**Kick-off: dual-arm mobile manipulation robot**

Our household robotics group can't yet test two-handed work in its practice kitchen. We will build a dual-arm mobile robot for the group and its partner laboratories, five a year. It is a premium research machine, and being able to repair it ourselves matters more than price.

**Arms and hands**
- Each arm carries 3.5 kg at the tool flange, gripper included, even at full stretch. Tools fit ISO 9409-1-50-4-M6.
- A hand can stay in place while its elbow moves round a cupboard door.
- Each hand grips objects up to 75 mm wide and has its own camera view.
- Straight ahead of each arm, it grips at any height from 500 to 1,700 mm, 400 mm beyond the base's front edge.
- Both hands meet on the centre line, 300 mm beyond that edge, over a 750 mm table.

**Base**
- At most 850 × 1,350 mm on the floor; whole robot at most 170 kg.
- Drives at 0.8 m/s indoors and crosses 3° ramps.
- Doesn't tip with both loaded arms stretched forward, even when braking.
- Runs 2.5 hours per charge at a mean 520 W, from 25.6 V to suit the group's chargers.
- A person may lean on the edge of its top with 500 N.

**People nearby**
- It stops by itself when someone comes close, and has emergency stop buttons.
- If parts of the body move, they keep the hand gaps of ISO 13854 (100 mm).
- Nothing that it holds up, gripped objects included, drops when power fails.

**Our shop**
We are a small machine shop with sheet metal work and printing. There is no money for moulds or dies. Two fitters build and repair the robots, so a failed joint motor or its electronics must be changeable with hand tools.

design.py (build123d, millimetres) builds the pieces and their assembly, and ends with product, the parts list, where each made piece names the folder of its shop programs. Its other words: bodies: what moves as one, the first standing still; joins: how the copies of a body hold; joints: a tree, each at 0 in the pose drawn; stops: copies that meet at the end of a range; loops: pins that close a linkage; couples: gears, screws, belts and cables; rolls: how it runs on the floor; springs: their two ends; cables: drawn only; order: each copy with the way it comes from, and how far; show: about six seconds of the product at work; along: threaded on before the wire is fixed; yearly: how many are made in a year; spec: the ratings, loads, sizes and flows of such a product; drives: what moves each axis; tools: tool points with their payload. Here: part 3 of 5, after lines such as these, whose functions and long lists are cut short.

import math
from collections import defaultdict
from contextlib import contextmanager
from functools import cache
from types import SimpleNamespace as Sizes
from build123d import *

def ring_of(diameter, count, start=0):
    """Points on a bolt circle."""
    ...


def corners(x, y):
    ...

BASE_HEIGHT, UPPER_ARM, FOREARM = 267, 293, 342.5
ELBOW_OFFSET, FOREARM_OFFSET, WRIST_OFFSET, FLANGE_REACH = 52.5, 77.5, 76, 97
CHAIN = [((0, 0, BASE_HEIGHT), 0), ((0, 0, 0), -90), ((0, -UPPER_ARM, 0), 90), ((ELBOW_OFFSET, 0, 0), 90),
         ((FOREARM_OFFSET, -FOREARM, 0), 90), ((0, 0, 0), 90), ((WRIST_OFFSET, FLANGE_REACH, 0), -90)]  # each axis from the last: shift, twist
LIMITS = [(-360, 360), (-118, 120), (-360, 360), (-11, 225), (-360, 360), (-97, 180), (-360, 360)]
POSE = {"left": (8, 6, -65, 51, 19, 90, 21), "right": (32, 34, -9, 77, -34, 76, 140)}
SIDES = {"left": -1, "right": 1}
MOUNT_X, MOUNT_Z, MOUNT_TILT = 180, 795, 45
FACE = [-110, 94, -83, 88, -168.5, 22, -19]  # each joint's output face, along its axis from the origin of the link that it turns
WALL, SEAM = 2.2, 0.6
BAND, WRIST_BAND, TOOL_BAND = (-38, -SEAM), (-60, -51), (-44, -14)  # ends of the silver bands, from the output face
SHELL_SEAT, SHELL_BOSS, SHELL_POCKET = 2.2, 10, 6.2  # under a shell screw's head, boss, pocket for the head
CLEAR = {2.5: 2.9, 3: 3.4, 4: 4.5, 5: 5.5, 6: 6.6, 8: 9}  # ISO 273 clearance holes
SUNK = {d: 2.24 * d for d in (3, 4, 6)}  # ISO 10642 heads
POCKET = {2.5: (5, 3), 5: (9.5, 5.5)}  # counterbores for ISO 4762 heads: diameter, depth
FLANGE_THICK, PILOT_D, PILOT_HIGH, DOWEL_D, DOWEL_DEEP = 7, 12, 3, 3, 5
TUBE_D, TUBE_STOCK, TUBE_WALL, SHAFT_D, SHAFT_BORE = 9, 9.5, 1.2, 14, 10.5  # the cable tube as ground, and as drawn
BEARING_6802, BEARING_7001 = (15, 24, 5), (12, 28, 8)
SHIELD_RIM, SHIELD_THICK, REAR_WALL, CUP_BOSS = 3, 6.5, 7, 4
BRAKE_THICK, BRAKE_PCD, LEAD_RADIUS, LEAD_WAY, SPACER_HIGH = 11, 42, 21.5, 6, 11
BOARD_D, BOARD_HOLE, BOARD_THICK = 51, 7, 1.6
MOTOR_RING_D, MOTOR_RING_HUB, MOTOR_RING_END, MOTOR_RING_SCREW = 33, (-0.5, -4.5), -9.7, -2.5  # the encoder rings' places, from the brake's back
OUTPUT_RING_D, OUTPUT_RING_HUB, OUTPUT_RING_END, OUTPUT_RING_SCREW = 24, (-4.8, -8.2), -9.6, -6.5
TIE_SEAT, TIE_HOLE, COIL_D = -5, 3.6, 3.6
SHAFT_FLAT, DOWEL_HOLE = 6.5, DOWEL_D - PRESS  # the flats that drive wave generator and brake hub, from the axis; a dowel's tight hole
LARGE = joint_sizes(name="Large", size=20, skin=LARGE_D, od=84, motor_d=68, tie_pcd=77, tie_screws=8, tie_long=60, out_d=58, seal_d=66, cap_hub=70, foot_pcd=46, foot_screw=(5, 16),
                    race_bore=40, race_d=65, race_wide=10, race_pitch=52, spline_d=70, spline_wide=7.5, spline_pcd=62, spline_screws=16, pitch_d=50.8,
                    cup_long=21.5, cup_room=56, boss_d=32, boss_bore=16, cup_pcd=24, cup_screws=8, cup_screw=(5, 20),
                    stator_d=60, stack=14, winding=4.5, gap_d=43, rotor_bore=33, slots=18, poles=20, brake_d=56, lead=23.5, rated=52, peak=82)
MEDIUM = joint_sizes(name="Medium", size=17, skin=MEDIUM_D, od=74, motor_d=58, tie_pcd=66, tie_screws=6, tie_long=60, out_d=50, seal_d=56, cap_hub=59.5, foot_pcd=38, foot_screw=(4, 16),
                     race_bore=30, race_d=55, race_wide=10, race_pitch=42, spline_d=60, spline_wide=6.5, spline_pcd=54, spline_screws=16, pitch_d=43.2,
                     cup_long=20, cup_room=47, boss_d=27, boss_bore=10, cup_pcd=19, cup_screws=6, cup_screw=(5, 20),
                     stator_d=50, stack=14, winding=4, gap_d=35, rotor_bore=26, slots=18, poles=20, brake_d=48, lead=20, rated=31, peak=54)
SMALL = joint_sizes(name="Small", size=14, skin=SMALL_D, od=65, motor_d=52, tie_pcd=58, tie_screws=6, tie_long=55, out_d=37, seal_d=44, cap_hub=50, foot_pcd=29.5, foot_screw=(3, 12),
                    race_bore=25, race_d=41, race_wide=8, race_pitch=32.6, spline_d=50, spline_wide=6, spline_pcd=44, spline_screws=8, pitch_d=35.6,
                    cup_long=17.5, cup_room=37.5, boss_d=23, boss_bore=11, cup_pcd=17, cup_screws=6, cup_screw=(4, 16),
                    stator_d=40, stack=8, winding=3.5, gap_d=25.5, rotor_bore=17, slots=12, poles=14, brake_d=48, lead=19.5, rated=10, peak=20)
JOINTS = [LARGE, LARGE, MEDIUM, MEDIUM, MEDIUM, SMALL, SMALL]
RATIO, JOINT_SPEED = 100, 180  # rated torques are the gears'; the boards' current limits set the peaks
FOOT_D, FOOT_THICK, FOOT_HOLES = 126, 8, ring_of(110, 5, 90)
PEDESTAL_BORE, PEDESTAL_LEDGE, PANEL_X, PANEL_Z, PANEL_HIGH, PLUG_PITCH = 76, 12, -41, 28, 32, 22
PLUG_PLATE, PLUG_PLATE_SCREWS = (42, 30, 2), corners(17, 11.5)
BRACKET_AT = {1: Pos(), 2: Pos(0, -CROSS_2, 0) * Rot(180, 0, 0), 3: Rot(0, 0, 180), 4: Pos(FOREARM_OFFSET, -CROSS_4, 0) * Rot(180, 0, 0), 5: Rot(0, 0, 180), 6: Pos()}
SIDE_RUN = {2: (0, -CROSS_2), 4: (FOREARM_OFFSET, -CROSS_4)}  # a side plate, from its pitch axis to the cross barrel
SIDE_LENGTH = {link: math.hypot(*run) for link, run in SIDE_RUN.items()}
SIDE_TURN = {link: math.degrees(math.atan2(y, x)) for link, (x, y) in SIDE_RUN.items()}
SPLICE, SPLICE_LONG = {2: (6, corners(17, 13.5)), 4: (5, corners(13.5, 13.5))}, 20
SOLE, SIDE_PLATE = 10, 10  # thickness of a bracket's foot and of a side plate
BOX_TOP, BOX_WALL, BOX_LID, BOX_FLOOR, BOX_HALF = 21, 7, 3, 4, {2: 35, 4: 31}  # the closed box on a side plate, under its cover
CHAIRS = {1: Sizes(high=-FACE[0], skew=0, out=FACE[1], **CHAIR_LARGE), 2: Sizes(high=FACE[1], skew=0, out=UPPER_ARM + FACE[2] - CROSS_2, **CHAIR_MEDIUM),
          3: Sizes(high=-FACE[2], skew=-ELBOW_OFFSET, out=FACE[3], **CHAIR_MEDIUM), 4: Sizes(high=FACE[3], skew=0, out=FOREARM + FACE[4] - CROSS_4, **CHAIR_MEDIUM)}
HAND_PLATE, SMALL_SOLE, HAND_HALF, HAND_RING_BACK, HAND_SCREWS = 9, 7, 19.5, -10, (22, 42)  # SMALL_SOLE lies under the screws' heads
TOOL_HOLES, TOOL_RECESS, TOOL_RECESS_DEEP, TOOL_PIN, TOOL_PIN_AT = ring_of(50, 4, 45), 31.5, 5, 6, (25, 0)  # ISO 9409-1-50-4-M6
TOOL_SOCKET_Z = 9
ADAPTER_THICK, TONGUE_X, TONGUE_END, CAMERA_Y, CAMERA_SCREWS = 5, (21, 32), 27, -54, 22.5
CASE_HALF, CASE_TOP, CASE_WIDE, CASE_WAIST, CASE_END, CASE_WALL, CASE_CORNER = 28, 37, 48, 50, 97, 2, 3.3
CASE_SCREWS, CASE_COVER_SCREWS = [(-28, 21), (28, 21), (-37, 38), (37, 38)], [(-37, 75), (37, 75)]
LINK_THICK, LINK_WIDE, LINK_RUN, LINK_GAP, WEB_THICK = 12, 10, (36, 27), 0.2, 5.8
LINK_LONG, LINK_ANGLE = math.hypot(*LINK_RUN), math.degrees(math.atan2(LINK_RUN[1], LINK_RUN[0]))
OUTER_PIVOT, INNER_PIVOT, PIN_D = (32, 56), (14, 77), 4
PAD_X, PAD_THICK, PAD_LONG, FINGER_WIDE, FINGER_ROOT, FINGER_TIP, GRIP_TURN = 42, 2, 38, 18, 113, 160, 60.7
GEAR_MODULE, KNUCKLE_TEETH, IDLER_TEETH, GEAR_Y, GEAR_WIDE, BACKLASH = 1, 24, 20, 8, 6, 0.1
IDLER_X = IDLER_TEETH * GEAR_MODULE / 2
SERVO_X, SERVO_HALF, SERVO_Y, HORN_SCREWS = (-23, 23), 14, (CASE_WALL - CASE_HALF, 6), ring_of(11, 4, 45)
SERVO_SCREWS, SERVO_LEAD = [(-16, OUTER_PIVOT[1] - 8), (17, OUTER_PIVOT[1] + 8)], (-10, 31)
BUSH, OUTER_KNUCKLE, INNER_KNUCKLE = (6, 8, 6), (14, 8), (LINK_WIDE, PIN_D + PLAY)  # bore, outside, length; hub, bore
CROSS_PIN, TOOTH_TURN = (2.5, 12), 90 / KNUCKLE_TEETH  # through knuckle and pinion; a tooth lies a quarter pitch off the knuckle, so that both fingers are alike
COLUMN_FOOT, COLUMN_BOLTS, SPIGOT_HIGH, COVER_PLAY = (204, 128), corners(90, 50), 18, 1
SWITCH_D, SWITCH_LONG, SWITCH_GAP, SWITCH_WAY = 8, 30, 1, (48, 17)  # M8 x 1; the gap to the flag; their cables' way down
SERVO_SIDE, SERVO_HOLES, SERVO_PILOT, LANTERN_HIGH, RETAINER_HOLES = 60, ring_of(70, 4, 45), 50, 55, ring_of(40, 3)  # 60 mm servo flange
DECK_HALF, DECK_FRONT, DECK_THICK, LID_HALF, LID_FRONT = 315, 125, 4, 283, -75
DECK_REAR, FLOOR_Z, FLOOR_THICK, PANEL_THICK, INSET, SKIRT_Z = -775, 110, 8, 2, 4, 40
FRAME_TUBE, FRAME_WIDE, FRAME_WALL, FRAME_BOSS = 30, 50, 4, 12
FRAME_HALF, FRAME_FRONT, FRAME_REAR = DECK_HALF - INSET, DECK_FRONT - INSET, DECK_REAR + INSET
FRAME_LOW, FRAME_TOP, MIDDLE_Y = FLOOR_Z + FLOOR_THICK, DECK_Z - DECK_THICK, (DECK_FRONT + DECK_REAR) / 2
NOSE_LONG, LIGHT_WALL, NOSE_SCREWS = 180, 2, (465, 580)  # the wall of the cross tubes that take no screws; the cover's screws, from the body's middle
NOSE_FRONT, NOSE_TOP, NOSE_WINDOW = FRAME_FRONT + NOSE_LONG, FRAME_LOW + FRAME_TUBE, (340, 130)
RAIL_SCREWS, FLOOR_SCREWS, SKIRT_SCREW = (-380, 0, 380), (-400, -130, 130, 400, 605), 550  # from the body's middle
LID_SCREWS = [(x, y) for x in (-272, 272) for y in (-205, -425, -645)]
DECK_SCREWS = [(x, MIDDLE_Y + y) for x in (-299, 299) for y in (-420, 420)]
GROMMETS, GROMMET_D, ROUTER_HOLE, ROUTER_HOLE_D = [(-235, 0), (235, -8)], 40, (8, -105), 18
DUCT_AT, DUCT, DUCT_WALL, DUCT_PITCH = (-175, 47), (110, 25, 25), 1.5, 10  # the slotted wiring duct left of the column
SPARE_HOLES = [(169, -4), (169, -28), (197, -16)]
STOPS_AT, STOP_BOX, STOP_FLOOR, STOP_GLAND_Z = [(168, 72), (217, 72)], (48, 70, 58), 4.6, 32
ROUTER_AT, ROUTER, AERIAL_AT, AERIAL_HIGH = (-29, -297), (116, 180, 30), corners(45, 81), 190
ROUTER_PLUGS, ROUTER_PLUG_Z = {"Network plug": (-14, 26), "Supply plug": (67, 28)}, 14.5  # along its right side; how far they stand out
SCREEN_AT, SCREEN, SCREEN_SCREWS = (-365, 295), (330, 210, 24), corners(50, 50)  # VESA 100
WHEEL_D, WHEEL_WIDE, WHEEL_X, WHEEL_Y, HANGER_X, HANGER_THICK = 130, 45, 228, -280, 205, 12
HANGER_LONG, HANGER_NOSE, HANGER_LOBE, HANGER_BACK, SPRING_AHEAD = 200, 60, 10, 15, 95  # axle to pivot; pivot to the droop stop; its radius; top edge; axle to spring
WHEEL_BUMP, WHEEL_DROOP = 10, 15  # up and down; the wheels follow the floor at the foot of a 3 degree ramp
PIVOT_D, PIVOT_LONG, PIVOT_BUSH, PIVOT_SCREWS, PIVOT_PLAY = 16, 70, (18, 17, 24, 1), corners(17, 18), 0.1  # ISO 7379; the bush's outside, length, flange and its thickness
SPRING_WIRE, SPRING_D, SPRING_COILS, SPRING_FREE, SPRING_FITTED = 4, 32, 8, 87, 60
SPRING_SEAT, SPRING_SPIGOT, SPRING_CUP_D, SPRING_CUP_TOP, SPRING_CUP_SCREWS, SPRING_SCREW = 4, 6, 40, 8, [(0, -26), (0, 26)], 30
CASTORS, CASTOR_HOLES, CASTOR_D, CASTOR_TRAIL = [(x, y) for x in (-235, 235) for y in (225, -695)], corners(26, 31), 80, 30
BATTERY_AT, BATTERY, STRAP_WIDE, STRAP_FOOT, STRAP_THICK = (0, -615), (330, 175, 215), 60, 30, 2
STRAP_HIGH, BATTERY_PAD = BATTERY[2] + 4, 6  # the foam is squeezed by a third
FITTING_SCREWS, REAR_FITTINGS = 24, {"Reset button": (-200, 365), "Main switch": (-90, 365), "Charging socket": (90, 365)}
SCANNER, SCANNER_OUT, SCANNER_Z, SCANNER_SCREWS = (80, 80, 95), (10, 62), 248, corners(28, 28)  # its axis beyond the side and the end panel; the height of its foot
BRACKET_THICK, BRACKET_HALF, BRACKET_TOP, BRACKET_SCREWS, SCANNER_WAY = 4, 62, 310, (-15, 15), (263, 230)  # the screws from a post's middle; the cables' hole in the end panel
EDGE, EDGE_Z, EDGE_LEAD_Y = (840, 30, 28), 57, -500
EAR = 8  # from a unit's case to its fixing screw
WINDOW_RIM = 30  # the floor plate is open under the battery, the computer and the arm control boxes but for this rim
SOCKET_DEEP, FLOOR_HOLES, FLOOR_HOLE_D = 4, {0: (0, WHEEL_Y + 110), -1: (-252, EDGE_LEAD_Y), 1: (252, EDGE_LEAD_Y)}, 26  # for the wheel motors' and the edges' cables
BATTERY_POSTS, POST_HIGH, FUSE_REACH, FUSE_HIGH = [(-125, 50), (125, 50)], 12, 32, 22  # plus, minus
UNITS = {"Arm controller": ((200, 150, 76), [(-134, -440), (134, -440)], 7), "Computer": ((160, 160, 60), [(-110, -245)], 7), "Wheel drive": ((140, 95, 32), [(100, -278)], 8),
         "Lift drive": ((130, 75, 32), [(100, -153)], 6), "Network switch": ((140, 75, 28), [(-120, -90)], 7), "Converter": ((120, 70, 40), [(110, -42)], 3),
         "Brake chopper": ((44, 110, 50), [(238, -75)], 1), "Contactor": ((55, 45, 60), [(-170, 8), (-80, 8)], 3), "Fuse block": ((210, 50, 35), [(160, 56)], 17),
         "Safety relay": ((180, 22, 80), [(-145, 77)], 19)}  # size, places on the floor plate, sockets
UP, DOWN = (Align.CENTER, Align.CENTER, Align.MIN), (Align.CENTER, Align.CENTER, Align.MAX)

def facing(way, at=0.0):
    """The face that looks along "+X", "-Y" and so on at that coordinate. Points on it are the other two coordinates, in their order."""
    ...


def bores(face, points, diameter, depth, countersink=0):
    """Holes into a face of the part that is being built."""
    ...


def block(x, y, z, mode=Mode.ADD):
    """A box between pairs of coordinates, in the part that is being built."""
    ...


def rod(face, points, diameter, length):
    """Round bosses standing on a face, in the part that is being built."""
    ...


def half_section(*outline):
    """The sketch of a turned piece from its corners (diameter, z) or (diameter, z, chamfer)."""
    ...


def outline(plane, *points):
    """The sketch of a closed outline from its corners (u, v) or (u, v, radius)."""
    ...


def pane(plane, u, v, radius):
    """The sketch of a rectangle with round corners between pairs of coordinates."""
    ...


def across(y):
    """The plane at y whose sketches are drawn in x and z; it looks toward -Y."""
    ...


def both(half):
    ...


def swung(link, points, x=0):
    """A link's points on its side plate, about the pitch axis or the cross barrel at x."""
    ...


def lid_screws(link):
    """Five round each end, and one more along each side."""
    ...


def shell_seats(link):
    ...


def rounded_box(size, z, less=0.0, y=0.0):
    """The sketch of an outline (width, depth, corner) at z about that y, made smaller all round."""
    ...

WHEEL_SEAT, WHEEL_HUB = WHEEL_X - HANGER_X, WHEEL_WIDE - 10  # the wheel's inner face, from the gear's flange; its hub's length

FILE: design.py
def make_pivot_screw():
    """Its shoulder stands on z = 0."""
    with BuildPart() as screw:
        revolve(half_section((0, -18), (12, -18, 1), (12, 0), (PIVOT_D, 0), (PIVOT_D, PIVOT_LONG), (24, PIVOT_LONG), (24, PIVOT_LONG + 11, 1), (0, PIVOT_LONG + 11)), Axis.Z)
        with BuildSketch(Plane.XY.offset(PIVOT_LONG + 11)):
            RegularPolygon(4, 6, major_radius=False)
        extrude(amount=-6, mode=Mode.SUBTRACT)
    return screw.part


def make_spring_seat():
    spigot, top = SPRING_D - 2 * SPRING_WIRE - 0.6, SPRING_SEAT + SPRING_SPIGOT
    with BuildPart() as seat:
        revolve(half_section((CLEAR[4], 0), (SPRING_D + 1, 0, 0.5), (SPRING_D + 1, SPRING_SEAT), (spigot, SPRING_SEAT), (spigot, top, 1), (CLEAR[4], top)), Axis.Z)
    return seat.part


SPRING_AT, SPRING_Z = [(x, WHEEL_Y + SPRING_AHEAD) for x in both(HANGER_X + HANGER_THICK / 2)], WHEEL_D / 2 + HANGER_BACK + SPRING_SEAT
SPRING_CUP_HIGH = SPRING_Z + SPRING_FITTED + SPRING_SEAT + SPRING_SCREW - FLOOR_Z


def make_spring_cup():
    """Stands up through the floor plate, its flange under it. The spring goes in slack; the screw in the top, run home, gives it its load."""
    with BuildPart() as cup:
        extrude(rounded_box((SPRING_CUP_D + 4, 64, 12), 0), amount=-4)
        rod(facing("+Z"), [(0, 0)], SPRING_CUP_D, SPRING_CUP_HIGH)
        bores(facing("-Z", -4), [(0, 0)], SPRING_D + 2, SPRING_CUP_HIGH + 4 - SPRING_CUP_TOP)
        bores(facing("+Z", SPRING_CUP_HIGH), [(0, 0)], 8, SPRING_CUP_TOP)
        bores(facing("-Z", -4), SPRING_CUP_SCREWS, CLEAR[4], 4)
    return cup.part


def make_castor_plate():
    with BuildPart() as plate:
        extrude(pane(Plane.XY, both(33.5), both(38.5), 6), amount=-2.5)
        rod(facing("-Z", -2.5), [(0, 0)], 50, 5)
        rod(facing("-Z", -7.5), [(0, 0)], 12, 6.6)
        rod(facing("-Z", -14.1), [(0, 0)], 20, 2)
        bores(facing("+Z"), CASTOR_HOLES, CLEAR[6], 2.5)
    return plate.part


def make_castor_fork():
    axle = (-CASTOR_TRAIL, CASTOR_D / 2 - FLOOR_Z)
    with BuildPart() as fork:
        rod(facing("-Z", -7.6), [(0, 0)], 50, 6.4)
        for x in (-18.5, 16):
            extrude(outline(Plane.YZ.offset(x), (-16, -14), (axle[0] - 12, axle[1] - 8, 6), (axle[0] + 8, axle[1] - 12, 6), (16, -14)), amount=2.5, dir=(1, 0, 0))
        rod(facing("+X", -20), [axle], 12, 40)
        bores(facing("+Z", -7.6), [(0, 0)], 12.1, 6.4)
    return fork.part


def make_castor_wheel():
    with BuildPart() as wheel:
        revolve(half_section((12.1, -15.8), (22, -15.8), (22, -6), (62, -6), (62, -12.5), (CASTOR_D, -12.5, 3), (CASTOR_D, 12.5, 3), (62, 12.5), (62, 6), (22, 6), (22, 15.8), (12.1, 15.8)), Axis.Z)
    return wheel.part


def frame_tube(wide, long, holes, wall=FRAME_WALL):
    """A tube of the base's frame along Y, `wide` across X. holes: (face, places, diameter)."""
    with BuildPart() as tube:
        Box(wide, long, FRAME_TUBE)
        Box(wide - 2 * wall, long, FRAME_TUBE - 2 * wall, mode=Mode.SUBTRACT)
        for way, points, diameter in holes:
            bores(facing(way, float(way[0] + "1") * (wide if way[1] == "X" else FRAME_TUBE) / 2), points, diameter, wall)
    return tube.part


RAIL_LONG, POST_LONG = FRAME_FRONT - FRAME_REAR, FRAME_TOP - FRAME_LOW - 2 * FRAME_TUBE
TOP_RAIL_X, LOW_RAIL_X = FRAME_HALF - FRAME_WIDE / 2, FRAME_HALF - FRAME_TUBE / 2


def make_top_rail(way):
    holes = [(x - way * TOP_RAIL_X, y - MIDDLE_Y) for x, y in LID_SCREWS + DECK_SCREWS if x * way > 0]
    return frame_tube(FRAME_WIDE, RAIL_LONG, [("+Z", holes, 4), ("-+"[way > 0] + "X", [(y, 0) for y in RAIL_SCREWS], 4)])


def make_low_rail():
    """It is turned over for the other side, so both flats have the nose cover's threads."""
    along = lambda places: [(0, y - NOSE_LONG / 2) for y in places]
    flats = [(way, along(places), diameter) for way in ("+Z", "-Z") for places, diameter in ((FLOOR_SCREWS, FRAME_BOSS + 0.2), (NOSE_SCREWS, 4))]
    return frame_tube(FRAME_TUBE, RAIL_LONG + NOSE_LONG, [*flats, ("+X", [(y, 0) for _, y in along((*RAIL_SCREWS, SKIRT_SCREW))], 4)])


def make_post():
    return frame_tube(FRAME_TUBE, POST_LONG, [("+X", [(y, 0) for y in (*both(POST_LONG / 2 - 20), *BRACKET_SCREWS)], 4)])


def make_end_rail():
    return frame_tube(FRAME_WIDE, 2 * (FRAME_HALF - FRAME_WIDE), [], LIGHT_WALL)


def make_nose_rail():
    """Lies on the floor plate over the front castors, and leads their load into the low rails."""
    return frame_tube(FRAME_TUBE, 2 * (FRAME_HALF - FRAME_TUBE), [], LIGHT_WALL)


def make_column_rail():
    return frame_tube(FRAME_TUBE, 2 * (FRAME_HALF - FRAME_WIDE), [(way, [(0, x) for x in both(COLUMN_BOLTS[2][0])], FRAME_BOSS + 0.2) for way in ("+Z", "-Z")])


def make_frame_boss():
    """Goes through a rail, so that a bolt clamps on solid steel; the welds fill its chamfers and are dressed flush."""
    with BuildPart() as boss:
        Cylinder(FRAME_BOSS / 2, FRAME_TUBE)
        chamfer(boss.edges().filter_by(GeomType.CIRCLE), 2)
        bores(facing("+Z", FRAME_TUBE / 2), [(0, 0)], 6, 16)
    return boss.part


def unit_screws(size, at):
    return [(at[0] + x, at[1]) for x in both(size[0] / 2 + EAR)]


STRAP_SCREWS = [(BATTERY_AT[0] + x, BATTERY_AT[1] + y) for x, y in corners(18, BATTERY[1] / 2 + 2 + STRAP_FOOT / 2)]
FLOOR_BOLTS = [(x, MIDDLE_Y + y) for x in both(LOW_RAIL_X) for y in FLOOR_SCREWS]
HANGER_HOLES = [(x + v, WHEEL_Y + HANGER_LONG + u) for x in both(HANGER_X - PIVOT_LONG / 2) for u, v in PIVOT_SCREWS]
SCANNERS = {way: Pos(0, MIDDLE_Y, SCANNER_Z) * Rot(0, 0, 90 - 90 * way) * Pos(-FRAME_HALF - PANEL_THICK - SCANNER_OUT[0], RAIL_LONG / 2 + PANEL_THICK + SCANNER_OUT[1]) for way in (1, -1)}
HUNG = Rot(0, 0, 45) * Rot(0, 180, 0)  # a scanner under its bracket
BRACKET_BOLTS = [(SCANNER_OUT[0] + PANEL_THICK + FRAME_TUBE / 2, (FRAME_LOW + FRAME_TOP) / 2 + z - SCANNER_Z) for z in BRACKET_SCREWS]
NOSE_BOLTS = [(x, MIDDLE_Y + y) for x in both(LOW_RAIL_X) for y in NOSE_SCREWS]
EDGE_SCREWS = [(y, EDGE_Z) for y in RAIL_SCREWS]
SIDE_PANEL_SCREWS = {way: [(y, FRAME_TOP - FRAME_TUBE / 2) for y in RAIL_SCREWS] + [(y, FRAME_LOW + FRAME_TUBE / 2) for y in (*RAIL_SCREWS, way * SKIRT_SCREW)] for way in (-1, 1)}
END_PANEL_SCREWS = [(x, (FRAME_LOW + FRAME_TOP) / 2 + z) for x in both(LOW_RAIL_X) for z in both(POST_LONG / 2 - 20)]

def make_floor_plate():
    windows = [(at, [v - 2 * WINDOW_RIM for v in size[:2]]) for size, places, _ in [(BATTERY, [BATTERY_AT], 0), UNITS["Arm controller"], UNITS["Computer"]] for at in places]
    with BuildPart() as floor:
        extrude(pane(Plane.XY, both(FRAME_HALF), (FRAME_REAR, NOSE_FRONT), 3), amount=FLOOR_THICK)
        for way in (-1, 1):
            extrude(pane(Plane.XY, sorted((way * (WHEEL_X - 3), way * (WHEEL_X + WHEEL_WIDE + 4))), (WHEEL_Y - 68, WHEEL_Y + 68), 5), amount=FLOOR_THICK, mode=Mode.SUBTRACT)
        for at, size in [*windows, ((0, FRAME_FRONT + NOSE_LONG / 2), NOSE_WINDOW)]:
            with BuildSketch(), Locations(at):
                RectangleRounded(*size, 20)
            extrude(amount=FLOOR_THICK, mode=Mode.SUBTRACT)
        top = facing("+Z", FLOOR_THICK)
        bores(top, FLOOR_HOLES.values(), FLOOR_HOLE_D, FLOOR_THICK)
        bores(top, SPRING_AT, SPRING_CUP_D + 0.5, FLOOR_THICK)
        bores(top, FLOOR_BOLTS, CLEAR[6], FLOOR_THICK)
        bores(top, HANGER_HOLES, CLEAR[6], FLOOR_THICK, countersink=SUNK[6])
        bores(top, [(x + u, y + v) for x, y in CASTORS for u, v in CASTOR_HOLES] + STRAP_SCREWS, 6, FLOOR_THICK)
        bores(top, [p for size, places, _ in UNITS.values() for at in places for p in unit_screws(size, at)], 4, FLOOR_THICK)
        bores(top, [(x + u, y + v) for x, y in SPRING_AT for u, v in SPRING_CUP_SCREWS], 4, FLOOR_THICK)
    return floor.part


def make_scanner():
    """Looks toward +Y and to both sides."""
    wide, deep, high = SCANNER
    with BuildPart() as scanner:
        extrude(rounded_box((wide, deep, 8), 0), amount=50)
        revolve(half_section((0, 50), (54, 50), (62, high - 12), (76, high - 12), (76, high, 3), (0, high)), Axis.Z)
        bores(facing("-Z"), SCANNER_SCREWS, 5, 10)
    return scanner.part


def bracket_plan():
    """The corners of a scanner bracket's roof about the scanner's axis, from where its bend begins."""
    half, neck, bend = BRACKET_HALF, SCANNER_OUT[0], 2.25 * BRACKET_THICK - SCANNER_OUT[1]
    back = bend + BRACKET_THICK
    return [(half, bend), (half, 0, 12), (0, half, 12), (-half, 0, 12), (-half - back, back, 6), (neck, back, 2), (neck, bend)]


def make_scanner_bracket():
    """An angle on the corner post. Its roof stands out over the scanner and takes the knocks."""
    t, wall, top, (_, bend) = BRACKET_THICK, -SCANNER_OUT[1], BRACKET_TOP - SCANNER_Z, bracket_plan()[0]
    with BuildPart() as bracket:
        extrude(outline(Plane.XY, *bracket_plan()), amount=t, dir=(0, 0, 1))
        extrude(outline(Plane.YZ.offset(SCANNER_OUT[0]), (bend + t, 0), (wall, 0, bend - wall), (wall, top), (wall + t, top), (wall + t, t, bend - wall - t), (bend + t, t)),
                amount=BRACKET_HALF - SCANNER_OUT[0], dir=(1, 0, 0))
        bores(lambda point: HUNG * facing("+Z")(point), SCANNER_SCREWS, CLEAR[5], t)
        bores(facing("-Y", wall), BRACKET_BOLTS, CLEAR[4], t)
    return bracket.part


def make_nose_cover():
    t, front, top, back = PANEL_THICK, NOSE_FRONT + SEAM, NOSE_TOP, FRAME_FRONT + PANEL_THICK + SEAM
    with BuildPart() as cover:
        extrude(outline(Plane.YZ, (back, top), (front, top, t), (front, SKIRT_Z), (front + t, SKIRT_Z), (front + t, top + t, 2 * t), (back, top + t)), amount=FRAME_HALF + t, both=True)
        bores(facing("+Z", top + t), NOSE_BOLTS, CLEAR[4], t)
    return cover.part


def make_safety_edge():
    """A hollow rubber switching strip on its aluminium rail, along X; it looks toward +Z."""
    long, high, deep = EDGE
    with BuildPart() as edge:
        extrude(outline(Plane.YZ, (-high / 2, 0), (high / 2, 0), (high / 2, deep, 12), (-high / 2, deep, 12)), amount=long / 2, both=True)
        extrude(pane(Plane.YZ, both(high / 2 - 3), (11, deep - 3), 6), amount=long / 2 - 3, both=True, mode=Mode.SUBTRACT)
        bores(facing("-Z"), [(x, 0) for x in RAIL_SCREWS], 4, 8)
    return edge.part


def stop_screws(at):
    return [(at[0], at[1] + y) for y in both(STOP_BOX[1] / 2 - 8)]


def make_deck():
    with BuildPart() as deck:
        extrude(pane(Plane.XY, both(DECK_HALF), (DECK_REAR, DECK_FRONT), 12), amount=DECK_THICK)
        extrude(pane(Plane.XY, both(LID_HALF + 1), (DECK_REAR + DECK_HALF - LID_HALF - 1, LID_FRONT + 1), 4), amount=DECK_THICK, mode=Mode.SUBTRACT)
        extrude(pane(Plane.XY, both(SERVO_SIDE / 2 + 3), both(SERVO_SIDE / 2 + 3), 4), amount=DECK_THICK, mode=Mode.SUBTRACT)
        top = facing("+Z", DECK_THICK)
        bores(top, GROMMETS, GROMMET_D, DECK_THICK)
        bores(top, [SWITCH_WAY], PILOT_D, DECK_THICK)
        bores(top, COLUMN_BOLTS + SPARE_HOLES, CLEAR[6], DECK_THICK)
        bores(top, DECK_SCREWS, CLEAR[4], DECK_THICK, countersink=SUNK[4])
        bores(top, [p for at in STOPS_AT for p in stop_screws(at)], 3, DECK_THICK)
    return deck.part


def make_lid():
    with BuildPart() as lid:
        extrude(pane(Plane.XY, both(LID_HALF), (DECK_REAR + DECK_HALF - LID_HALF, LID_FRONT), 3), amount=DECK_THICK)
        bores(facing("+Z", DECK_THICK), LID_SCREWS, CLEAR[4], DECK_THICK, countersink=SUNK[4])
        bores(facing("+Z", DECK_THICK), [ROUTER_HOLE], ROUTER_HOLE_D, DECK_THICK)
    return lid.part


def side_panel(way):
    """Drawn flat: y is the height. Its foot runs on along the nose."""
    half, nose, step = way * RAIL_LONG / 2, way * (RAIL_LONG / 2 + NOSE_LONG), NOSE_TOP - SEAM
    with BuildPart() as panel:
        extrude(outline(Plane.XY, (-half, SKIRT_Z, 2), (nose, SKIRT_Z, 2), (nose, step, 2), (half, step, 1), (half, FRAME_TOP, 2), (-half, FRAME_TOP, 2)), amount=PANEL_THICK, dir=(0, 0, 1))
        bores(facing("+Z", PANEL_THICK), SIDE_PANEL_SCREWS[way] + EDGE_SCREWS, CLEAR[4], PANEL_THICK)
        bores(facing("+Z", PANEL_THICK), [(way * (EDGE_LEAD_Y - MIDDLE_Y), EDGE_Z)], 8, PANEL_THICK)
    return panel.part


def make_left_panel():
    with BuildPart() as panel:
        add(side_panel(-1))
        with BuildSketch():
            with Locations((0, 250)), GridLocations(90, 16, 4, 6):
                SlotOverall(70, 6)  # air for the drives
        extrude(amount=PANEL_THICK, mode=Mode.SUBTRACT)
    return panel.part


SCREEN_U = SCREEN_AT[0] - MIDDLE_Y


def make_right_panel():
    with BuildPart() as panel:
        add(side_panel(1))
        bores(facing("+Z", PANEL_THICK), [(SCREEN_U + u, SCREEN_AT[1] + v) for u, v in SCREEN_SCREWS], CLEAR[4], PANEL_THICK)
        bores(facing("+Z", PANEL_THICK), [(SCREEN_U, SCREEN_AT[1])], 30, PANEL_THICK)
    return panel.part


def end_panel(low):
    """Drawn flat: y is the height. A scanner's screws and cables pass it."""
    with BuildPart() as panel:
        extrude(pane(Plane.XY, both(FRAME_HALF + PANEL_THICK), (low, FRAME_TOP), 2), amount=PANEL_THICK)
        bores(facing("+Z", PANEL_THICK), END_PANEL_SCREWS + [(LOW_RAIL_X, SCANNER_Z + z) for _, z in BRACKET_BOLTS], CLEAR[4], PANEL_THICK)
        bores(facing("+Z", PANEL_THICK), [SCANNER_WAY], ROUTER_HOLE_D, PANEL_THICK)
    return panel.part


def make_front_panel():
    return end_panel(NOSE_TOP + SEAM)


def make_rear_panel():
    with BuildPart() as panel:
        add(end_panel(SKIRT_Z))
        for x, z in REAR_FITTINGS.values():
            bores(facing("+Z", PANEL_THICK), [(x, z)], 22.5, PANEL_THICK)
            bores(facing("+Z", PANEL_THICK), [(x + u, z) for u in both(FITTING_SCREWS)], CLEAR[3], PANEL_THICK)
    return panel.part


def make_panel_fitting(name):
    """The main switch, the reset button or the charging socket."""  # knob and button are drawn as parts of their switches
    with BuildPart() as fitting:
        extrude(pane(Plane.XY, both(30), both(22), 4), amount=4)
        rod(facing("-Z"), [(0, 0)], 22, 36)
        rod(facing("+Z", 4), [(0, 0)], 32, 10)
        if name == "Main switch":
            block(both(4), both(18), (14, 28))
        else:
            bores(facing("+Z", 14), [(0, 0)], 24, 9 if name == "Charging socket" else 1)
        bores(facing("+Z", 4), [(u, 0) for u in both(FITTING_SCREWS)], CLEAR[3], 4)
    return fitting.part


def make_screen():
    with BuildPart() as screen:
        extrude(pane(Plane.XY, both(SCREEN[0] / 2), both(SCREEN[1] / 2), 8), amount=SCREEN[2])
        extrude(pane(Plane.XY.offset(SCREEN[2]), both(SCREEN[0] / 2 - 12), both(SCREEN[1] / 2 - 12), 2), amount=-1, mode=Mode.SUBTRACT)
        bores(facing("-Z"), SCREEN_SCREWS, 4, 8)
    return screen.part


def make_battery():
    with BuildPart() as battery:
        extrude(rounded_box((*BATTERY[:2], 8), 0), amount=BATTERY[2])
        rod(facing("+Z", BATTERY[2]), BATTERY_POSTS, 18, POST_HIGH)
        bores(facing("+Z", BATTERY[2] + POST_HIGH), BATTERY_POSTS[:1], 8, POST_HIGH)
    return battery.part


def make_terminal_fuse():
    """A cube fuse on its bar, which is bolted to the battery's plus post."""
    with BuildPart() as fuse:
        block(both(10), (10, -FUSE_REACH), (0, 3))
        block(both(11), (11 - FUSE_REACH, -11 - FUSE_REACH), (0, FUSE_HIGH))
        bores(facing("+Z", 3), [(0, 0)], CLEAR[8], 3)
    return fuse.part


def make_battery_pad():
    with BuildPart() as pad:
        Box(STRAP_WIDE - 10, BATTERY[1] - 25, BATTERY_PAD, align=UP)
    return pad.part


def make_battery_strap():
    half, top, t = BATTERY[1] / 2 + 2, STRAP_HIGH, STRAP_THICK
    side = [(half + STRAP_FOOT, 0), (half + STRAP_FOOT, t), (half + t, t, t), (half + t, top + t, 2 * t)]
    inside = [(half, top, t), (half, 0, 2 * t)]
    flipped = lambda points: [(-p[0], *p[1:]) for p in points]
    with BuildPart() as strap:
        extrude(outline(Plane.YZ, *side, *flipped(side[::-1]), *flipped(inside[::-1]), *inside), amount=STRAP_WIDE / 2, both=True)
        bores(facing("+Z", t), [(x - BATTERY_AT[0], y - BATTERY_AT[1]) for x, y in STRAP_SCREWS], CLEAR[6], t)
    return strap.part


def make_unit(name):
    """A bought electrical unit on its fixing plate, with its sockets toward +Y."""
    (wide, deep, high), _, sockets = UNITS[name]
    with BuildPart() as unit:
        block(both(wide / 2 + 2 * EAR - 2), both(min(deep / 2, 20)), (0, 2))
        extrude(rounded_box((wide, deep, 3), 0), amount=high)
        with Locations((0, deep / 2, high / 2)), GridLocations(wide / (sockets + 1), 0, sockets, 1):
            Box(min(15, wide / (sockets + 1) - 2), 2 * SOCKET_DEEP, 12, mode=Mode.SUBTRACT)
        if wide > 110 and deep > 50:
            with Locations((0, 0, high)), GridLocations(10, 0, int(wide // 12), 1):
                Box(5, deep - 16, 8, mode=Mode.SUBTRACT)  # cooling ribs
        bores(facing("+Z", 2), unit_screws((wide,), (0, 0)), CLEAR[4], 2)
    return unit.part


def make_grommet(hole, lip, plate):
    with BuildPart() as grommet:
        revolve(half_section((hole - 2 * lip, lip), (hole + 2 * lip + 2, lip, lip / 2), (hole + 2 * lip + 2, 0), (hole, 0), (hole, -plate), (hole + lip, -plate),
                             (hole, -plate - lip), (hole - 2 * lip, -plate - lip)), Axis.Z)
    return grommet.part


def make_wiring_duct():
    """With its lid on."""
    long, wide, high = DUCT
    with BuildPart() as duct:
        Box(long, wide, high, align=UP)
        block(both(long / 2), both(wide / 2 + 0.5), (high - 5, high))
        block(both(long / 2), both(wide / 2 - DUCT_WALL), (DUCT_WALL, high - DUCT_WALL), Mode.SUBTRACT)
        with Locations((0, 0, high / 2)), GridLocations(DUCT_PITCH, 0, long // DUCT_PITCH - 1, 1):
            Box(4, wide, high - 10, mode=Mode.SUBTRACT)
    return duct.part


def make_stop_box():
    with BuildPart() as box:
        extrude(rounded_box((*STOP_BOX[:2], 5), 0), amount=STOP_BOX[2])
        chamfer(box.faces().sort_by(Axis.Z)[-1].edges(), 2.5)
        bores(facing("+Z", STOP_BOX[2]), [(0, 0)], 22, 30)
        bores(facing("+Z", STOP_BOX[2]), stop_screws((0, 0)), CLEAR[3], STOP_BOX[2])
        bores(facing("+Z", STOP_BOX[2]), stop_screws((0, 0)), 8, STOP_BOX[2] - STOP_FLOOR)
        bores(facing("-Y", -STOP_BOX[1] / 2), [(0, STOP_GLAND_Z)], 12, 3)
    return box.part


def make_stop_gland():
    with BuildPart() as gland:
        revolve(half_section((0, -3), (12, -3), (12, 0), (18, 0), (18, 5), (14, 5), (14, 8), (17, 8), (17, 18, 3), (0, 18)), Axis.Z)
    return gland.part


def make_stop_collar():
    with BuildPart() as collar:
        revolve(half_section((14.1, -30), (22, -30), (22, 0), (27, 0), (27, 12, 1), (14.1, 12)), Axis.Z)
    return collar.part


def make_stop_button():
    with BuildPart() as button:
        revolve(half_section((0, -10), (14, -10), (14, 16), (34, 16, 1), (34, 27, 2), (22, 31), (0, 32)), Axis.Z)
    return button.part


def make_router():
    wide, deep, high = ROUTER
    with BuildPart() as router:
        extrude(rounded_box((wide, deep, 12), 0), amount=high)
        chamfer(router.edges().group_by(Axis.Z)[0] + router.edges().group_by(Axis.Z)[-1], 3)
        with BuildSketch(Plane.XY.offset(high)):
            with Locations((8, -10)):
                SlotOverall(56, 3, rotation=90)  # its row of lamps
        extrude(amount=-1, mode=Mode.SUBTRACT)
        for y in (-50, -32, -14, 4, 22):  # network sockets, each with a catch for its plug's latch
            block((wide / 2 - 10, wide), (y - 6, y + 6), (9, 20), Mode.SUBTRACT)
            block((wide / 2 - 10, wide / 2 - 2), (y - 3, y + 3), (20, 21), Mode.SUBTRACT)
        bores(facing("+X", wide / 2), [(ROUTER_PLUGS["Supply plug"][0], ROUTER_PLUG_Z)], 5.5, 10)
        block(both(32), (-deep, 1 - deep / 2), (8, 20), Mode.SUBTRACT)
        with Locations(*[(x, y, high) for x, y in AERIAL_AT]):
            Cylinder(6.5, 22, align=UP)
            Cone(5.5, 4, AERIAL_HIGH, align=UP)
    return router.part


def make_router_plug(name):
    """Points along +X from the floor of its socket."""
    long = ROUTER_PLUGS[name][1]
    with BuildPart() as plug:
        if name == "Network plug":
            extrude(pane(Plane.YZ, both(5.8), both(5.3), 1), amount=long)
            block((2, 16), both(3.5), (3.3, 5.3), Mode.SUBTRACT)
            extrude(outline(Plane.XZ, (1, 4.5), (14, 4.5), (14, 5.3), (7.9, 5.3), (7.9, 6), (5, 5.3), (1, 5.3)), amount=2.5, both=True)  # its latch
        else:
            rod(facing("+X"), [(0, 0)], 5.5, 10)
            rod(facing("+X", 10), [(0, 0)], 9, long - 10)
        rod(facing("+X", long), [(0, 0)], 7, 10)
    return plug.part


# ================================================================ layout: where each copy lies, what moves with it, and when it goes in
PLACES, BODIES, ORDER = defaultdict(list), defaultdict(list, base=[]), [[]]
JOINS, AXES, COUPLES, LOOPS, STOPS, SPRINGS, DRIVES, TOOLS, WHEELS = [], [], [], [], [], [], [], [], []
HERE, FLIP = Location(), Rot(180, 0, 0)


def spot(frame, *point):
    return [round(v, 3) for v in (frame * Pos(*point or (0, 0, 0))).position]


def heading(frame, way="+Z"):
    """A direction of a frame, given as "+Z" or as a vector, in the product."""
    vector = [float(way[0] + "1") * (axis == way[1]) for axis in "XYZ"] if isinstance(way, str) else way
    return [round(v, 6) for v in (Location((0, 0, 0), frame.orientation) * Pos(*vector)).position.normalized()]


def upright(origin, outward):
    """The frame of a plate that is drawn flat and stands with its y upward."""
    return Location(Plane(origin, x_dir=Vector(0, 0, 1).cross(Vector(outward)), z_dir=outward))


def lay(name, place, body):
    """A new copy of a piece."""
    PLACES[name].append(place)
    BODIES[body].append(copy := f"{name}-{len(PLACES[name])}")
    return copy


def bring(copies, frame=HERE, way="+Z", travel=60, then=None):
    """A step of the assembly: the copies come from that side of the frame; `then` is the side from which they get there, where something is in the way."""
    if then:
        way_in = {"path": [[round(travel * v, 3) for v in heading(frame, way)], [round(200 * v, 3) for v in then]]}
    else:
        way_in = {"from": heading(frame, way), "travel": travel}
    ORDER[-1].append({"put": copies, **(way_in if ORDER[-1] else {})})
    return copies


def fit(name, place, body, way="+Z", travel=60, then=None, **joins):
    """A new copy that goes in by itself; press=, glue= and so on name the copy that it is joined to."""
    copy, = bring([lay(name, place, body)], place, way, travel, then)
    JOINS.extend([copy, other, kind] for kind, other in joins.items())
    return copy


def screws(kind, d, length, frame, face, points, body, clear=4, then=None):
    """Screws whose heads bear on a face of the frame; all go in with medium thread locker."""
    places = [frame * face(point) for point in points]
    return bring([lay(f"{kind} screw M{d}x{length}", place, body) for place in places], places[0], "+Z", length + clear, then)


@contextmanager
def aside(name):
    """What is put together on the bench first."""
    ORDER.append([])
    yield ["@" + name]
    steps = ORDER.pop()
    ORDER[0].append({"group": name, "steps": steps})


def hinge(name, on, frame, way="+Z", **more):
    """A joint that moves the body of the same name."""
    AXES.append({"name": name, "type": "hinge", "on": on, "moves": name, "at": spot(frame), "axis": heading(frame, way), **more})
    return name


def ball_bearing(number, place, inner_body, outer_body, way):
    return bring([lay(f"Bearing {number} inner ring", place, inner_body), lay(f"Bearing {number} outer ring", place, outer_body)], place, way, 70)


def link_frames(side):
    """The mount and the seven links of one arm, in the product."""
    way = SIDES[side]
    frames = [Pos(way * MOUNT_X, 0, MOUNT_Z) * Rot(0, way * MOUNT_TILT, 0) * Rot(0, 0, 90)]
    for (shift, twist), angle in zip(CHAIN, POSE[side]):
        frames.append(frames[-1] * Pos(shift) * Rot(twist, 0, 0) * Rot(0, 0, angle))
    return frames


def joint_frames(frames, k):
    """The output face of joint k as its housing has it, and as the link that it turns has it. The harness comes to the board from +Y."""
    if k == 1:
        fixed = frames[0] * Pos(0, 0, BASE_HEIGHT + FACE[0])
    else:
        skew, out = (0, FACE[5]) if k == 6 else (WRIST_OFFSET, FLANGE_REACH + FACE[6]) if k == 7 else (CHAIRS[k - 1].skew, CHAIRS[k - 1].out)
        fixed = frames[k - 1] * BRACKET_AT[k - 1] * Pos(skew, out, 0) * Rot(-90, 0, 0)
    return fixed * Rot(0, 0, 180 * (k == 7)), frames[k] * (BRACKET_AT[k] if k in (3, 5) else HERE) * Pos(0, 0, FACE[k - 1])


def link_body(side, k):
    return f"{side} J{k}" if k else "lift"


def lay_joint(side, k, fixed, turning):
    """One joint module: motor, strain wave gear, output bearing, brake, two encoders and drive board. Board, rings, brake and motor come off from behind by screws alone."""
    s, case, link, rotor = JOINTS[k - 1], link_body(side, k - 1), link_body(side, k), f"{side} J{k} rotor"
    part = lambda name: f"{s.name} {name}"
    at = lambda z: fixed * Pos(0, 0, z)
    with aside(f"{link} input") as input_side:
        shaft = fit(part("rotor shaft"), fixed, rotor)
        fit("Tube bush", at(s.brake_back + MOTOR_RING_HUB[1]), rotor, "-Z", press=shaft)  # steadies the cable tube next to the output's ring
        magnets = fit(part("rotor"), fixed, rotor, "-Z", glue=shaft)
        front = ball_bearing(6802, at(s.spline_back - SHIELD_THICK), rotor, case, "+Z")
        rear = ball_bearing(6802, at(s.wall - BEARING_6802[2]), rotor, case, "-Z")
        fit(part("bearing shield"), fixed, case, glue=front[1])
        cam = fit(part("wave generator"), fixed, rotor, glue=shaft)
        JOINS.extend([ring, shaft, "press"] for ring in (front[0], rear[0]))
    with aside(f"{link} motor") as motor:
        housing = fit(part("motor housing"), fixed, case)
        stator, _ = bring([lay(part("stator"), fixed, case), lay(part("windings"), fixed, case)], fixed)
        JOINS.append([stator, housing, "glue"])
    with aside(f"{link} cap") as sealed_cap:
        fit(part("lip seal"), fixed, case, press=fit(part("bearing cap"), fixed, case))
    with aside(f"{link} module") as module:
        fit(part("gear housing"), fixed, case)
        bring([lay(part("crossed roller outer ring"), fixed, case), lay(part("crossed roller inner ring"), turning, link)], fixed)
        flange = fit(part("output flange"), turning, link)
        fit("Dowel 3x8", turning * Pos(*s.dowel, -DOWEL_DEEP), link, press=flange)
        fit(part("clamp disc"), turning, link, "-Z")
        cup = fit(part("flexspline"), turning, link, "-Z")
        screws("Cap", *s.cup_screw, turning, facing("-Z", s.cup_face - CUP_BOSS), s.cup_holes, link)
        tube = fit(part("cable tube"), turning, link, "+Z", 120, glue=flange)
        fit("V-ring", turning * Pos(0, 0, s.spline_seat), link, "-Z", 80, press=tube)
        fit(part("circular spline"), fixed, case, "-Z", 80)
        bring(input_side, fixed, "-Z", 80)
        screws("Cap", 3, 16, fixed, facing("-Z", s.spline_back - SHIELD_RIM), s.spline_holes, case)
        bring(motor, fixed, "-Z", 80)
        screws("Cap", 2.5, 10, fixed, facing("-Z", s.seat + POCKET[2.5][1]), s.closers, case)
        fit("Wave spring", at(s.rear), case, "-Z")  # preloads both bearings; the front one alone places the rotor
        brake = "Large" if s is LARGE else "Small"
        bring([lay(f"{brake} brake body", at(s.rear), case), lay(f"{brake} brake disc", at(s.rear), rotor)], fixed, "-Z")
        fit("Small motor encoder ring" if s is SMALL else "Motor encoder ring", rings := at(s.brake_back), rotor, "-Z")
        screws("Set", 2.5, 4, rings, facing("+X", SHAFT_FLAT + 4), [(0, MOTOR_RING_SCREW)], rotor)
        fit("Output encoder ring", rings, link, "-Z")
        screws("Set", 2.5, 3, rings, facing("+X", TUBE_D / 2 + 3), [(0, OUTPUT_RING_SCREW)], link, clear=12)
        bring([lay("Board spacer", at(s.board) * Pos(*p), case) for p in ring_of(BRAKE_PCD, 3, 90)], fixed, "-Z")
        fit("Drive board", at(s.board) * Rot(0, 180, 0), case)
        screws("Cap", 2.5, 30, fixed, facing("-Z", s.board - BOARD_THICK), ring_of(BRAKE_PCD, 3, 90), case)
        bring(sealed_cap, fixed)
        screws("Cap", 2.5, 10, fixed, facing("+Z", TIE_SEAT), s.closers, case)
    bring(module, fixed, "+Z", 120)
    screws("Cap", 3, s.tie_long, fixed, facing("+Z", TIE_SEAT), s.ties, case)
    hinge(link, case, turning, range=[limit - POSE[side][k - 1] for limit in LIMITS[k - 1]])
    hinge(rotor, case, at(s.stack_back))
    COUPLES.append({"follows": rotor, "drive": link, "ratio": -RATIO, "between": [cam, cup], "unit": True})
    DRIVES.append({"joint": link, "by": [stator, magnets], "rated": s.rated, "peak": s.peak, "speed": JOINT_SPEED, "brake": True})


LINK_NAMES = {1: "Shoulder", 2: "Upper arm", 3: "Elbow", 4: "Forearm", 5: "Wrist", 6: "Hand"}
HALVES = {-1: "A", 1: "B"}


def lay_shells(link, frame, body):
    axis = "Y" if link == 6 else "X"
    for way, seats in shell_seats(link).items():
        side = "-+"[way > 0] + axis
        fit(f"{LINK_NAMES[link]} shell {HALVES[way]}", frame, body, side, 100 if link in (3, 6) else 50, then=heading(frame, "+Y") if link == 4 else None)
        for at, *point in seats:
            screws("Button", 3, 8, frame, facing(side, at + way * SHELL_SEAT), [point], body)


def lay_arm(side):
    frames = link_frames(side)
    with aside(f"{side} arm") as arm:
        fit("Pedestal", frames[0], "lift")
        fit("Plug plate", panel := frames[0] * upright((PANEL_X, 0, PANEL_Z), (-1, 0, 0)), "lift")
        screws("Button", 2.5, 6, panel, facing("+Z", PLUG_PLATE[2]), PLUG_PLATE_SCREWS, "lift")
        for k, s in enumerate(JOINTS, 1):
            case, link = link_body(side, k - 1), link_body(side, k)
            fixed, turning = joint_frames(frames, k)
            lay_joint(side, k, fixed, turning)
            if k > 1:
                lay_shells(k - 1, frames[k - 1] * BRACKET_AT[k - 1], case)
            name, ends = {6: ("Wrist band", WRIST_BAND), 7: ("Tool band", TOOL_BAND)}.get(k, (f"{s.name} band", BAND))
            fit(name, fixed, case, "+Z", 70)
            for way in (-1, 1):
                screws("Set", 3, 4, fixed, facing("-+"[way > 0] + "Y", way * (s.od / 2 + 4)), [(0, sum(ends) / 2)], case)
            if k in SIDE_RUN:
                plate_at, bracket_at = turning * Rot(0, 0, SIDE_TURN[k]), frames[k] * BRACKET_AT[k]
                with aside(f"{link} side") as cranked:
                    plate = fit(f"{LINK_NAMES[k]} side plate", plate_at, link)
                    for way in (-1, 1):
                        fit("Dowel 3x8", bracket_at * Pos(0, way * MEDIUM.dowel[1], -FACE[k - 1] - DOWEL_DEEP), link, press=plate)
                    bracket = fit(f"{LINK_NAMES[k]} bracket", bracket_at, link)
                    fit("Cable bush", bracket_at * Pos(0, 0, SOLE - FACE[k - 1]), link, "+Z", 9, press=bracket)
                    fit("Cable bush", plate_at * Pos(SIDE_LENGTH[k], 0, SIDE_PLATE), link, "+Z", 9, press=plate)
                    screws("Cap", SPLICE[k][0], SPLICE_LONG, plate_at, facing("+Z", SIDE_PLATE), swung(k, SPLICE[k][1], SIDE_LENGTH[k]), link)
                bring(cranked, turning, "+Z", 150)
            else:
                plate = fit("Tool flange" if k == 7 else f"{LINK_NAMES[k]} bracket", turning if k == 7 else frames[k] * BRACKET_AT[k], link)
            sole = SMALL_SOLE if s is SMALL else SOLE
            screws("Cap", *s.foot_screw, turning, facing("+Z", sole), s.feet, link)
            if s is not SMALL:
                fit("Cable bush", turning * Pos(0, 0, sole), link, "+Z", 9, press=plate)
            if k in SIDE_RUN:
                fit(f"{LINK_NAMES[k]} box lid", plate_at, link)
                screws("Countersunk", 3, 10, plate_at, facing("+Z", BOX_TOP + BOX_LID), lid_screws(k), link)
                fit(f"{LINK_NAMES[k]} cover", plate_at, link)
                for way in (-1, 1):
                    screws("Countersunk", 3, 8, plate_at, facing("-+"[way > 0] + "Y", way * s.skin / 2), [(SIDE_LENGTH[k] / 2, SIDE_PLATE / 2)], link)
        fit("Tool plug", turning * facing("-X", -SMALL.skin / 2)((0, TOOL_SOCKET_Z)), link)
        lay_gripper(side, frames[7])
    bring(arm, frames[0], "+Z", 80)
    for points, way in ((FOOT_HOLES[:3], -1), (FOOT_HOLES[3:], 1)):
        screws("Cap", 5, 20, frames[0], facing("+Z", FOOT_THICK), points, "lift", then=(0, way, 0))
    bring([lay(name, panel * Pos(x, 0, PLUG_PLATE[2]), "lift") for name, x in zip(("Arm plug", "Arm signal plug"), both(PLUG_PITCH / 2))], panel, "+Z", 20)

def lay_gripper(side, frame):
    """A servo turns both outer knuckles through four gears; each finger is a parallelogram. Without power the servo's brake closes and keeps the grip."""
    hand, grip, idler, z = link_body(side, 7), f"{side} grip", f"{side} idler", OUTER_PIVOT[1]
    axle = lambda x, z, turn=0: frame * Pos(x, 0, z) * Rot(-90, 0, 0) * Rot(0, 0, turn)  # its z is the gripper's y
    fit("Dowel 6x12", frame * Pos(*TOOL_PIN_AT, -7), hand, press=f"Tool flange-{len(PLACES['Tool flange'])}")  # a transition fit, m6 in H7
    fit("Gripper adapter", frame, hand)
    screws("Cap", 6, 12, frame, facing("+Z", ADAPTER_THICK), TOOL_HOLES, hand)
    fingers, pinions, gearing = [], {}, IDLER_TEETH / KNUCKLE_TEETH
    mesh = (LINK_ANGLE - TOOTH_TURN + 180 / KNUCKLE_TEETH) % (360 / KNUCKLE_TEETH) / gearing  # how far the drive gear is turned to mesh with its pinion
    horn_at = axle(IDLER_X, z, mesh)
    for way, which in ((-1, "A"), (1, "B")):
        outer, inner, finger = (f"{side} {name} {which}" for name in ("outer knuckle", "inner knuckle", "finger"))
        turn, finger_at = -LINK_ANGLE if way > 0 else LINK_ANGLE - 180, frame * Rot(0, 0, 90 - 90 * way)
        outer_at, inner_at = axle(way * OUTER_PIVOT[0], z, turn), axle(way * INNER_PIVOT[0], INNER_PIVOT[1], turn)
        with aside(finger) as linkage:
            tip = fit("Finger", finger_at, finger)
            fit("Finger pad", finger_at * Pos(PAD_X, 0, FINGER_TIP - PAD_LONG / 2) * Rot(0, 90, 0), finger, "-Z", glue=tip)
            for name, place, body in (("Inner knuckle", inner_at, inner), ("Outer knuckle", outer_at, outer)):
                knuckle = fit(name, place, body, "-X")
                fit("Dowel 4x12", place * Pos(LINK_LONG, 0, -LINK_THICK / 2), body, press=knuckle)
            pinions[way] = fit("Knuckle gear", outer_at * Rot(0, 0, TOOTH_TURN), outer)
            pin = fit("Dowel 2.5x12", outer_at * facing("-+"[way > 0] + "Y", -way * CROSS_PIN[1] / 2)((0, 0)), outer, press=knuckle)
            JOINS.append([pin, pinions[way], "press"])
        fingers.append(linkage)
        hinge(outer, hand, outer_at)
        hinge(inner, hand, inner_at)
        hinge(finger, outer, outer_at * Pos(LINK_LONG, 0, 0))
        LOOPS.append({"between": [inner, finger], "at": spot(inner_at, LINK_LONG, 0, 0), "axis": heading(inner_at)})
    with aside(f"{side} gripper works") as works:
        case = fit("Gripper servo case", frame, hand)
        for way in (-1, 1):
            fit("Knuckle bush", axle(way * OUTER_PIVOT[0], z) * Pos(0, 0, -LINK_THICK / 2 - LINK_GAP - BUSH[2]), hand, press=case)
            fit("Dowel 4x28", axle(way * INNER_PIVOT[0], INNER_PIVOT[1]) * Pos(0, 0, -15), hand, press=case)
        servo = bring([lay("Servo body", frame, hand), lay("Servo horn", horn_at, grip)], frame, "+Y")
        screws("Cap", 2.5, 8, frame, facing("-Y", -CASE_HALF), SERVO_SCREWS, hand)
        driver = fit("Drive gear", horn_at, grip)
        screws("Cap", 2.5, 10, horn_at, facing("+Z", GEAR_Y + GEAR_WIDE), HORN_SCREWS, grip)
        for linkage in fingers:
            bring(linkage, frame, "+Y")
    bring(works, frame, "-Y")
    with aside(f"{side} gripper gear side") as gear_side:
        case = fit("Gripper gear case", frame, hand)
        for way in (-1, 1):
            fit("Knuckle bush", axle(way * OUTER_PIVOT[0], z) * Pos(0, 0, GEAR_Y + GEAR_WIDE + LINK_GAP), hand, "-Z", press=case)
        fit("Dowel 4x16", axle(-IDLER_X, z) * Pos(0, 0, GEAR_Y), hand, "-Z", press=case)
        between = fit("Idler gear", axle(-IDLER_X, z, 180 / IDLER_TEETH - mesh), idler, "-Z")
    bring(gear_side, frame, "+Y")
    fit("Gripper cover", frame * Location(across(CASE_HALF)), hand, "-Z")
    screws("Cap", 3, 40, frame, facing("+Y", CASE_HALF), CASE_SCREWS, hand)
    screws("Cap", 3, 10, frame, facing("+Y", CASE_HALF), CASE_COVER_SCREWS, hand)
    fit("Wrist camera", frame * Pos(0, CAMERA_Y, ADAPTER_THICK), hand)
    screws("Cap", 3, 10, frame, facing("-Z"), [(x, CAMERA_Y) for x in both(CAMERA_SCREWS)], hand)
    hinge(grip, hand, axle(IDLER_X, z), range=[0, round(GRIP_TURN / gearing, 1)])
    hinge(idler, hand, axle(-IDLER_X, z))
    COUPLES.extend([{"follows": f"{side} outer knuckle B", "drive": grip, "ratio": -gearing, "between": [pinions[1], driver]},
                    {"follows": idler, "drive": grip, "ratio": -1, "between": [between, driver]},
                    {"follows": f"{side} outer knuckle A", "drive": idler, "ratio": -gearing, "between": [pinions[-1], between]}])
    DRIVES.append({"joint": grip, "by": servo, "rated": 2, "peak": 4, "speed": 90, "brake": True})
    TOOLS.append({"on": case, "at": spot(frame, 0, 0, FINGER_TIP - PAD_LONG / 2), "payload_kg": 2.7})  # 3.5 kg at the flange, less 0.8 for the gripper with its adapter and camera


def lay_units():
    for name, (size, places, _) in UNITS.items():
        for at in places:
            fit(name, Pos(*at, FRAME_LOW), "base")
            screws("Cap", 4, 8, HERE, facing("+Z", FRAME_LOW + 2), unit_screws(size, at), "base")


def lay_wheel(side, floor):
    """A geared motor and its wheel on a trailing arm, which a spring presses down."""
    way, wheel, arm = SIDES[side], f"{side} wheel", f"{side} wheel arm"
    axle, (x, y) = upright((way * HANGER_X, WHEEL_Y, WHEEL_D / 2), (way, 0, 0)), SPRING_AT[way > 0]
    pivot, spring_at = axle * Pos(way * HANGER_LONG, 0, -PIVOT_LONG / 2), Pos(x, y, SPRING_Z)
    fit("Spring cup", cup := Pos(x, y, FLOOR_Z), "base", "-Z", 90)
    screws("Cap", 4, 10, cup, facing("-Z", -4), SPRING_CUP_SCREWS, "base")
    fit("Spring seat", spring_at * Pos(0, 0, SPRING_FITTED + SPRING_SEAT) * FLIP, "base")
    spring = fit("Wheel spring", spring_at, "base", "-Z", 80)
    with aside(wheel) as drive:
        hanger = fit("Wheel hanger", axle if way > 0 else axle * Pos(0, 0, HANGER_THICK) * Rot(0, 180, 0), arm)
        fit("Spring seat", spring_at * Pos(0, 0, -SPRING_SEAT), arm)
        screws("Cap", 4, 20, spring_at, facing("+Z", SPRING_SPIGOT), [(0, 0)], arm)
        motor = bring([lay("Wheel motor", axle * Rot(0, 0, -90 * way), arm), lay("Wheel shaft", axle, wheel)], axle, "-Z")
        screws("Cap", 5, 20, axle, facing("-Z", -8), SERVO_HOLES, arm)
        WHEELS.append([wheel, fit("Drive wheel", axle * Pos(0, 0, WHEEL_SEAT), wheel)])
        fit("Wheel washer", axle * Pos(0, 0, WHEEL_SEAT + WHEEL_HUB), wheel)
        screws("Cap", 5, 16, axle, facing("+Z", WHEEL_SEAT + WHEEL_HUB + 3), [(0, 0)], wheel)
        with aside(f"{side} pivot") as bushed:
            bearer = fit("Pivot block", pivot, "base")
            for end in (HERE, FLIP):
                fit("Pivot bush", pivot * end * Pos(0, 0, PIVOT_LONG / 2 - PIVOT_PLAY - PIVOT_BUSH[3]), "base", press=bearer)
        bring(bushed, pivot, "-Z")
        fit("Pivot screw", pivot * Pos(0, 0, PIVOT_LONG / 2) * FLIP, arm, "+Z", 100)
    bring(drive, HERE, "-Z")
    screws("Countersunk", 6, 20, HERE, facing("+Z", FRAME_LOW), [p for p in HANGER_HOLES if p[0] * way > 0], "base")
    screws("Cap", 8, SPRING_SCREW, cup, facing("+Z", SPRING_CUP_HIGH), [(0, 0)], "base")
    swing = [round(math.degrees(math.asin(drop / HANGER_LONG)), 2) for drop in (-WHEEL_BUMP, WHEEL_DROOP)]
    hinge(arm, "base", Pos(spot(pivot)), "+X", range=swing)  # it reaches its droop stop only over a dip in the floor
    STOPS.extend({"joint": arm, "at": at, "between": [hanger, floor]} for at in swing)
    SPRINGS.append({"copy": spring, "from": [arm, spot(spring_at)], "to": ["base", spot(spring_at, 0, 0, SPRING_FITTED)]})
    hinge(wheel, arm, Pos(spot(axle, 0, 0, WHEEL_SEAT)), "-X")
    DRIVES.append({"joint": wheel, "by": motor, "rated": 23, "peak": 68, "speed": 880, "brake": True})
